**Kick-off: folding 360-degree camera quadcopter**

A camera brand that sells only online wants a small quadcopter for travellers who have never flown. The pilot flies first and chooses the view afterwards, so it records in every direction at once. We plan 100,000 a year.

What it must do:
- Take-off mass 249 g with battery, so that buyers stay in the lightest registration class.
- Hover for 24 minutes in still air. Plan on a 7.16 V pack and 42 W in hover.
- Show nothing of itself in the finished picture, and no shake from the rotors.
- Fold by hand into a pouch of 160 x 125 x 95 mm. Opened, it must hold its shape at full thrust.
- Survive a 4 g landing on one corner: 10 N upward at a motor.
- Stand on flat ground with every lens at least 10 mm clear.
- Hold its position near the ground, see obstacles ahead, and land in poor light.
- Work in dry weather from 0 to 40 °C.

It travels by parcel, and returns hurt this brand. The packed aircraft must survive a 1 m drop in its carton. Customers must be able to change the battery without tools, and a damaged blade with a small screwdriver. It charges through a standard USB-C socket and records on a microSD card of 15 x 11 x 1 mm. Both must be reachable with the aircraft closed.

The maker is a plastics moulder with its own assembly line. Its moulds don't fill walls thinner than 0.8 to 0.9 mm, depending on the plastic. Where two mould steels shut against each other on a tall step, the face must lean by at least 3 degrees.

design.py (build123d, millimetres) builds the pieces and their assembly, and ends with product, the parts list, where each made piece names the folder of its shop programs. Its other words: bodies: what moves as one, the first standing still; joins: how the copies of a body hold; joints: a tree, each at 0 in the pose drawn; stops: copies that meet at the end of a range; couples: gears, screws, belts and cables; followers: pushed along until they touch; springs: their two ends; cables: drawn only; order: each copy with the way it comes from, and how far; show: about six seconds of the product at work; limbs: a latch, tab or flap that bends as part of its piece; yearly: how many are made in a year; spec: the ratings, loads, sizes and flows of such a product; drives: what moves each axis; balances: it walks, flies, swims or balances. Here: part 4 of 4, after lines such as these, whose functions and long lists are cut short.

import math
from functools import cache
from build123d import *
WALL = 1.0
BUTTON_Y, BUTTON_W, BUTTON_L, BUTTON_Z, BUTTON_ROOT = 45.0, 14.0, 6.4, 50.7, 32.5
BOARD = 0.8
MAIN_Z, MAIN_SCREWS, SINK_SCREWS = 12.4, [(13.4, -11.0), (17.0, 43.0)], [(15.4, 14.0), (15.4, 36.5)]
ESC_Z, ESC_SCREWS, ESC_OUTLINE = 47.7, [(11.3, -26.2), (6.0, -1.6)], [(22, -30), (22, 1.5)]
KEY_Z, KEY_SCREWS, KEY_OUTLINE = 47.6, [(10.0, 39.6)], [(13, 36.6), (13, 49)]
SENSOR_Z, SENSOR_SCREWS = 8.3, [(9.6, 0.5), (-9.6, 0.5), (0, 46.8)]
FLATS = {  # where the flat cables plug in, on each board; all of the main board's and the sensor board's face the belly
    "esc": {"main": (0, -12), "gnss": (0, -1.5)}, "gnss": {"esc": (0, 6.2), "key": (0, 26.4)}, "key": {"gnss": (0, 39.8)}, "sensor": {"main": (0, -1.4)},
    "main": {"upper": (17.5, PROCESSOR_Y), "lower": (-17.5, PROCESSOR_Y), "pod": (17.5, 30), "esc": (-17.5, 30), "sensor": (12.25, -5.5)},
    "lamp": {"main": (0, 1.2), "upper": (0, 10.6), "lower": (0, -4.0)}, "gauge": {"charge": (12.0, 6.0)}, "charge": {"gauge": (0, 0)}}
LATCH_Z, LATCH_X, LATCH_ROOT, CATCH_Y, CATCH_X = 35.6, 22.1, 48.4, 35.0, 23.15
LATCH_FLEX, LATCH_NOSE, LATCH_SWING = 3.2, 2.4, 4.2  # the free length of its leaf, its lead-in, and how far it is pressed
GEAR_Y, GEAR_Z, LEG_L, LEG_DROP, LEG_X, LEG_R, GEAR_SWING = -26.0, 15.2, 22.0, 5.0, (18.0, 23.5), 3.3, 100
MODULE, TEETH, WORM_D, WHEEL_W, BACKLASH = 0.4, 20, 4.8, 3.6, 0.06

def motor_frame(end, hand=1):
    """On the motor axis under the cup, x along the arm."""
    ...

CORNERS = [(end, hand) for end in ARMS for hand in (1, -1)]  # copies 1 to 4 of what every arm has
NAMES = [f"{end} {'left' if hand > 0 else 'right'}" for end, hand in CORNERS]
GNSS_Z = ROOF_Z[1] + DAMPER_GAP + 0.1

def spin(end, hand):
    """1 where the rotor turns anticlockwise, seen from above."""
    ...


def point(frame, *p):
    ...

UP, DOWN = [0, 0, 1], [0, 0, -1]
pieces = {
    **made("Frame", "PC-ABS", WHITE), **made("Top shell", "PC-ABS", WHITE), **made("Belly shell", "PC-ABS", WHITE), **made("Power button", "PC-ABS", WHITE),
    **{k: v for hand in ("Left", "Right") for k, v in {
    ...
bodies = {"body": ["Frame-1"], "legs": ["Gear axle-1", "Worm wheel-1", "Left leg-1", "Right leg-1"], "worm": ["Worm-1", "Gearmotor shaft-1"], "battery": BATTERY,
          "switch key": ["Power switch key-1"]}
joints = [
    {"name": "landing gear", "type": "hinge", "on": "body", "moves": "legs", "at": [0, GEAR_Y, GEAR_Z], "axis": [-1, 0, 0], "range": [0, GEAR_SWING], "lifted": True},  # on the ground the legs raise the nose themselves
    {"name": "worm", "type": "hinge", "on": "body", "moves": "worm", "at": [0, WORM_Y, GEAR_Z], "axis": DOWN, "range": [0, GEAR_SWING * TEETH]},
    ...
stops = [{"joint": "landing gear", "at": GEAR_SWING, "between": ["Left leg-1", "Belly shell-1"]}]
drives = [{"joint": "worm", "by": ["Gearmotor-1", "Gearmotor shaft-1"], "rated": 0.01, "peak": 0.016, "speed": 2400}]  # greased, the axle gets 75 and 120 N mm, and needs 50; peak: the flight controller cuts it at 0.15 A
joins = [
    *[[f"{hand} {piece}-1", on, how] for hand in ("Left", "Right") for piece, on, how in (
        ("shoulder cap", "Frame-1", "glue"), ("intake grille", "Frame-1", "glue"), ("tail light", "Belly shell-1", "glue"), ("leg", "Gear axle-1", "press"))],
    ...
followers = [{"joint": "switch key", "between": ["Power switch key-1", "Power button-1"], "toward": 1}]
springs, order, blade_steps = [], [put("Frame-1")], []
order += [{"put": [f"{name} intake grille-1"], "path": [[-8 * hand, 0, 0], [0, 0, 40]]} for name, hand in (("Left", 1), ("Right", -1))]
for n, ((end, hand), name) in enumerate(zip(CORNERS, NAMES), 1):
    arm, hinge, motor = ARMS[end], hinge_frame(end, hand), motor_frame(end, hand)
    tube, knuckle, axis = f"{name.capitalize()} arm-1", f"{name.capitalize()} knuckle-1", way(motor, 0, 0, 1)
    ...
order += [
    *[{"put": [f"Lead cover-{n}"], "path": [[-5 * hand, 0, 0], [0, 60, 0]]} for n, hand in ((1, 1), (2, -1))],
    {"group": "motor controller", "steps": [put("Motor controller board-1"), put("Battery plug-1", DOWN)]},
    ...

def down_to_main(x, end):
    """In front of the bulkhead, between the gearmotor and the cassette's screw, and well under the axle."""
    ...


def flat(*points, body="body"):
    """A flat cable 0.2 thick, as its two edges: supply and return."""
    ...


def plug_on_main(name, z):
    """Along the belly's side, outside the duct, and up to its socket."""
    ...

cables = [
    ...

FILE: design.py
    *flat((0, FLATS["esc"]["main"][1] - 1.5, ESC_Z + BOARD + 0.5), (-3, -25, 52), (-7.6, -30.6, 50), (-8.2, -31, 41), *down_to_main(-8.6, plug_on_main("esc", 9.6))),
    *flat((0, FLATS["esc"]["gnss"][1] + 1.5, ESC_Z + BOARD + 0.5), (0, 1.4, 52.4), (0, 2.5, 48), (0, FLATS["gnss"]["esc"][1] - 1.5, GNSS_Z - 0.5)),  # slack for the dampers
    *flat((0, FLATS["gnss"]["key"][1] + 1.5, GNSS_Z - 0.5), (0, 36, 47.0), (0, 36.4, 46.2), (0, 29, 45.9), (0, 32, 44.6), (0, 44, 44.8), (0, 44, 46.2), (0, FLATS["key"]["gnss"][1] + 1.5, KEY_Z - 0.5)),  # its loop lets the top shell lie beside the frame
    *flat((2.5, FLATS["sensor"]["main"][1], SENSOR_Z - 0.5), (6.6, -5.4, 7.6), (10, -6, 9.4), (FLATS["main"]["sensor"][0] - 1.5, FLATS["main"]["sensor"][1], MAIN_Z - 0.6)),
]

ROTORS = {f"{name} rotor": spin(*c) for c, name in zip(CORNERS, NAMES)}
FOLDS = [j for j in joints if j["name"].endswith("fold")]
STOWED = {joint: angle for j in FOLDS for joint, angle in j["after"].items()}
product = {
    "name": "Folding 360 degree camera quadcopter",
    "yearly": 100000,
    "pieces": pieces, "bodies": bodies, "joins": joins, "joints": joints, "stops": stops, "drives": drives, "followers": followers, "springs": springs,
    "couples": [{"follows": "landing gear", "drive": "worm", "ratio": 1 / TEETH, "between": ["Worm wheel-1", "Worm-1"]}],
    "limbs": [{"name": f"{name} latch", "of": f"Battery latch-{n}", "box": [[LATCH_X - 0.05, 30, -6], [26, LATCH_ROOT - LATCH_FLEX / 2, 6]], "range": [0, LATCH_SWING],
               "at": [hand * (LATCH_X + WALL / 2), LATCH_ROOT - LATCH_FLEX / 2, LATCH_Z], "axis": [0, 0, -hand]} for n, name, hand in ((1, "left", 1), (2, "right", -1))]
    + [{"name": "power button", "of": "Power button-1", "box": [[-8, BUTTON_ROOT + 2.2, 45], [8, 50, 60]], "range": [0, 2.0], "at": [0, BUTTON_ROOT + 2.2, BUTTON_Z + WALL / 2], "axis": [-1, 0, 0]}],
    "cables": cables, "order": order, "balances": True,
    "show": [
        {"move": {"worm": GEAR_SWING * TEETH}, "seconds": 1},
        {"move": {rotor: STOWED[rotor] for rotor in ROTORS}, "seconds": 0.3},
        {"move": STOWED, "seconds": 0.5},
        {"move": {j["name"]: j["range"][1] for j in FOLDS}, "seconds": 1},
        {"move": {j["name"]: 0 for j in FOLDS}, "seconds": 1},
        {"move": {blade: 0 for blade in STOWED if blade not in ROTORS}, "seconds": 0.4},
        {"light": True, "move": {rotor: 720 * sense for rotor, sense in ROTORS.items()}, "seconds": 1, "steady": True},
        {"move": {"worm": 0, **{rotor: 2160 * sense for rotor, sense in ROTORS.items()}}, "seconds": 1.4, "steady": True},
    ],
    "spec": {"grams": 249, "volts": 7.16, "watts": 42, "run_hours": 0.4,
             "loads": [{"on": f"{end} left arm-1", "newtons": 10, "way": UP, "at": point(motor_frame(end.lower(), 1), 0, 0, 0)} for end in ("Front", "Rear")]},  # a landing at 4 g on one arm
}
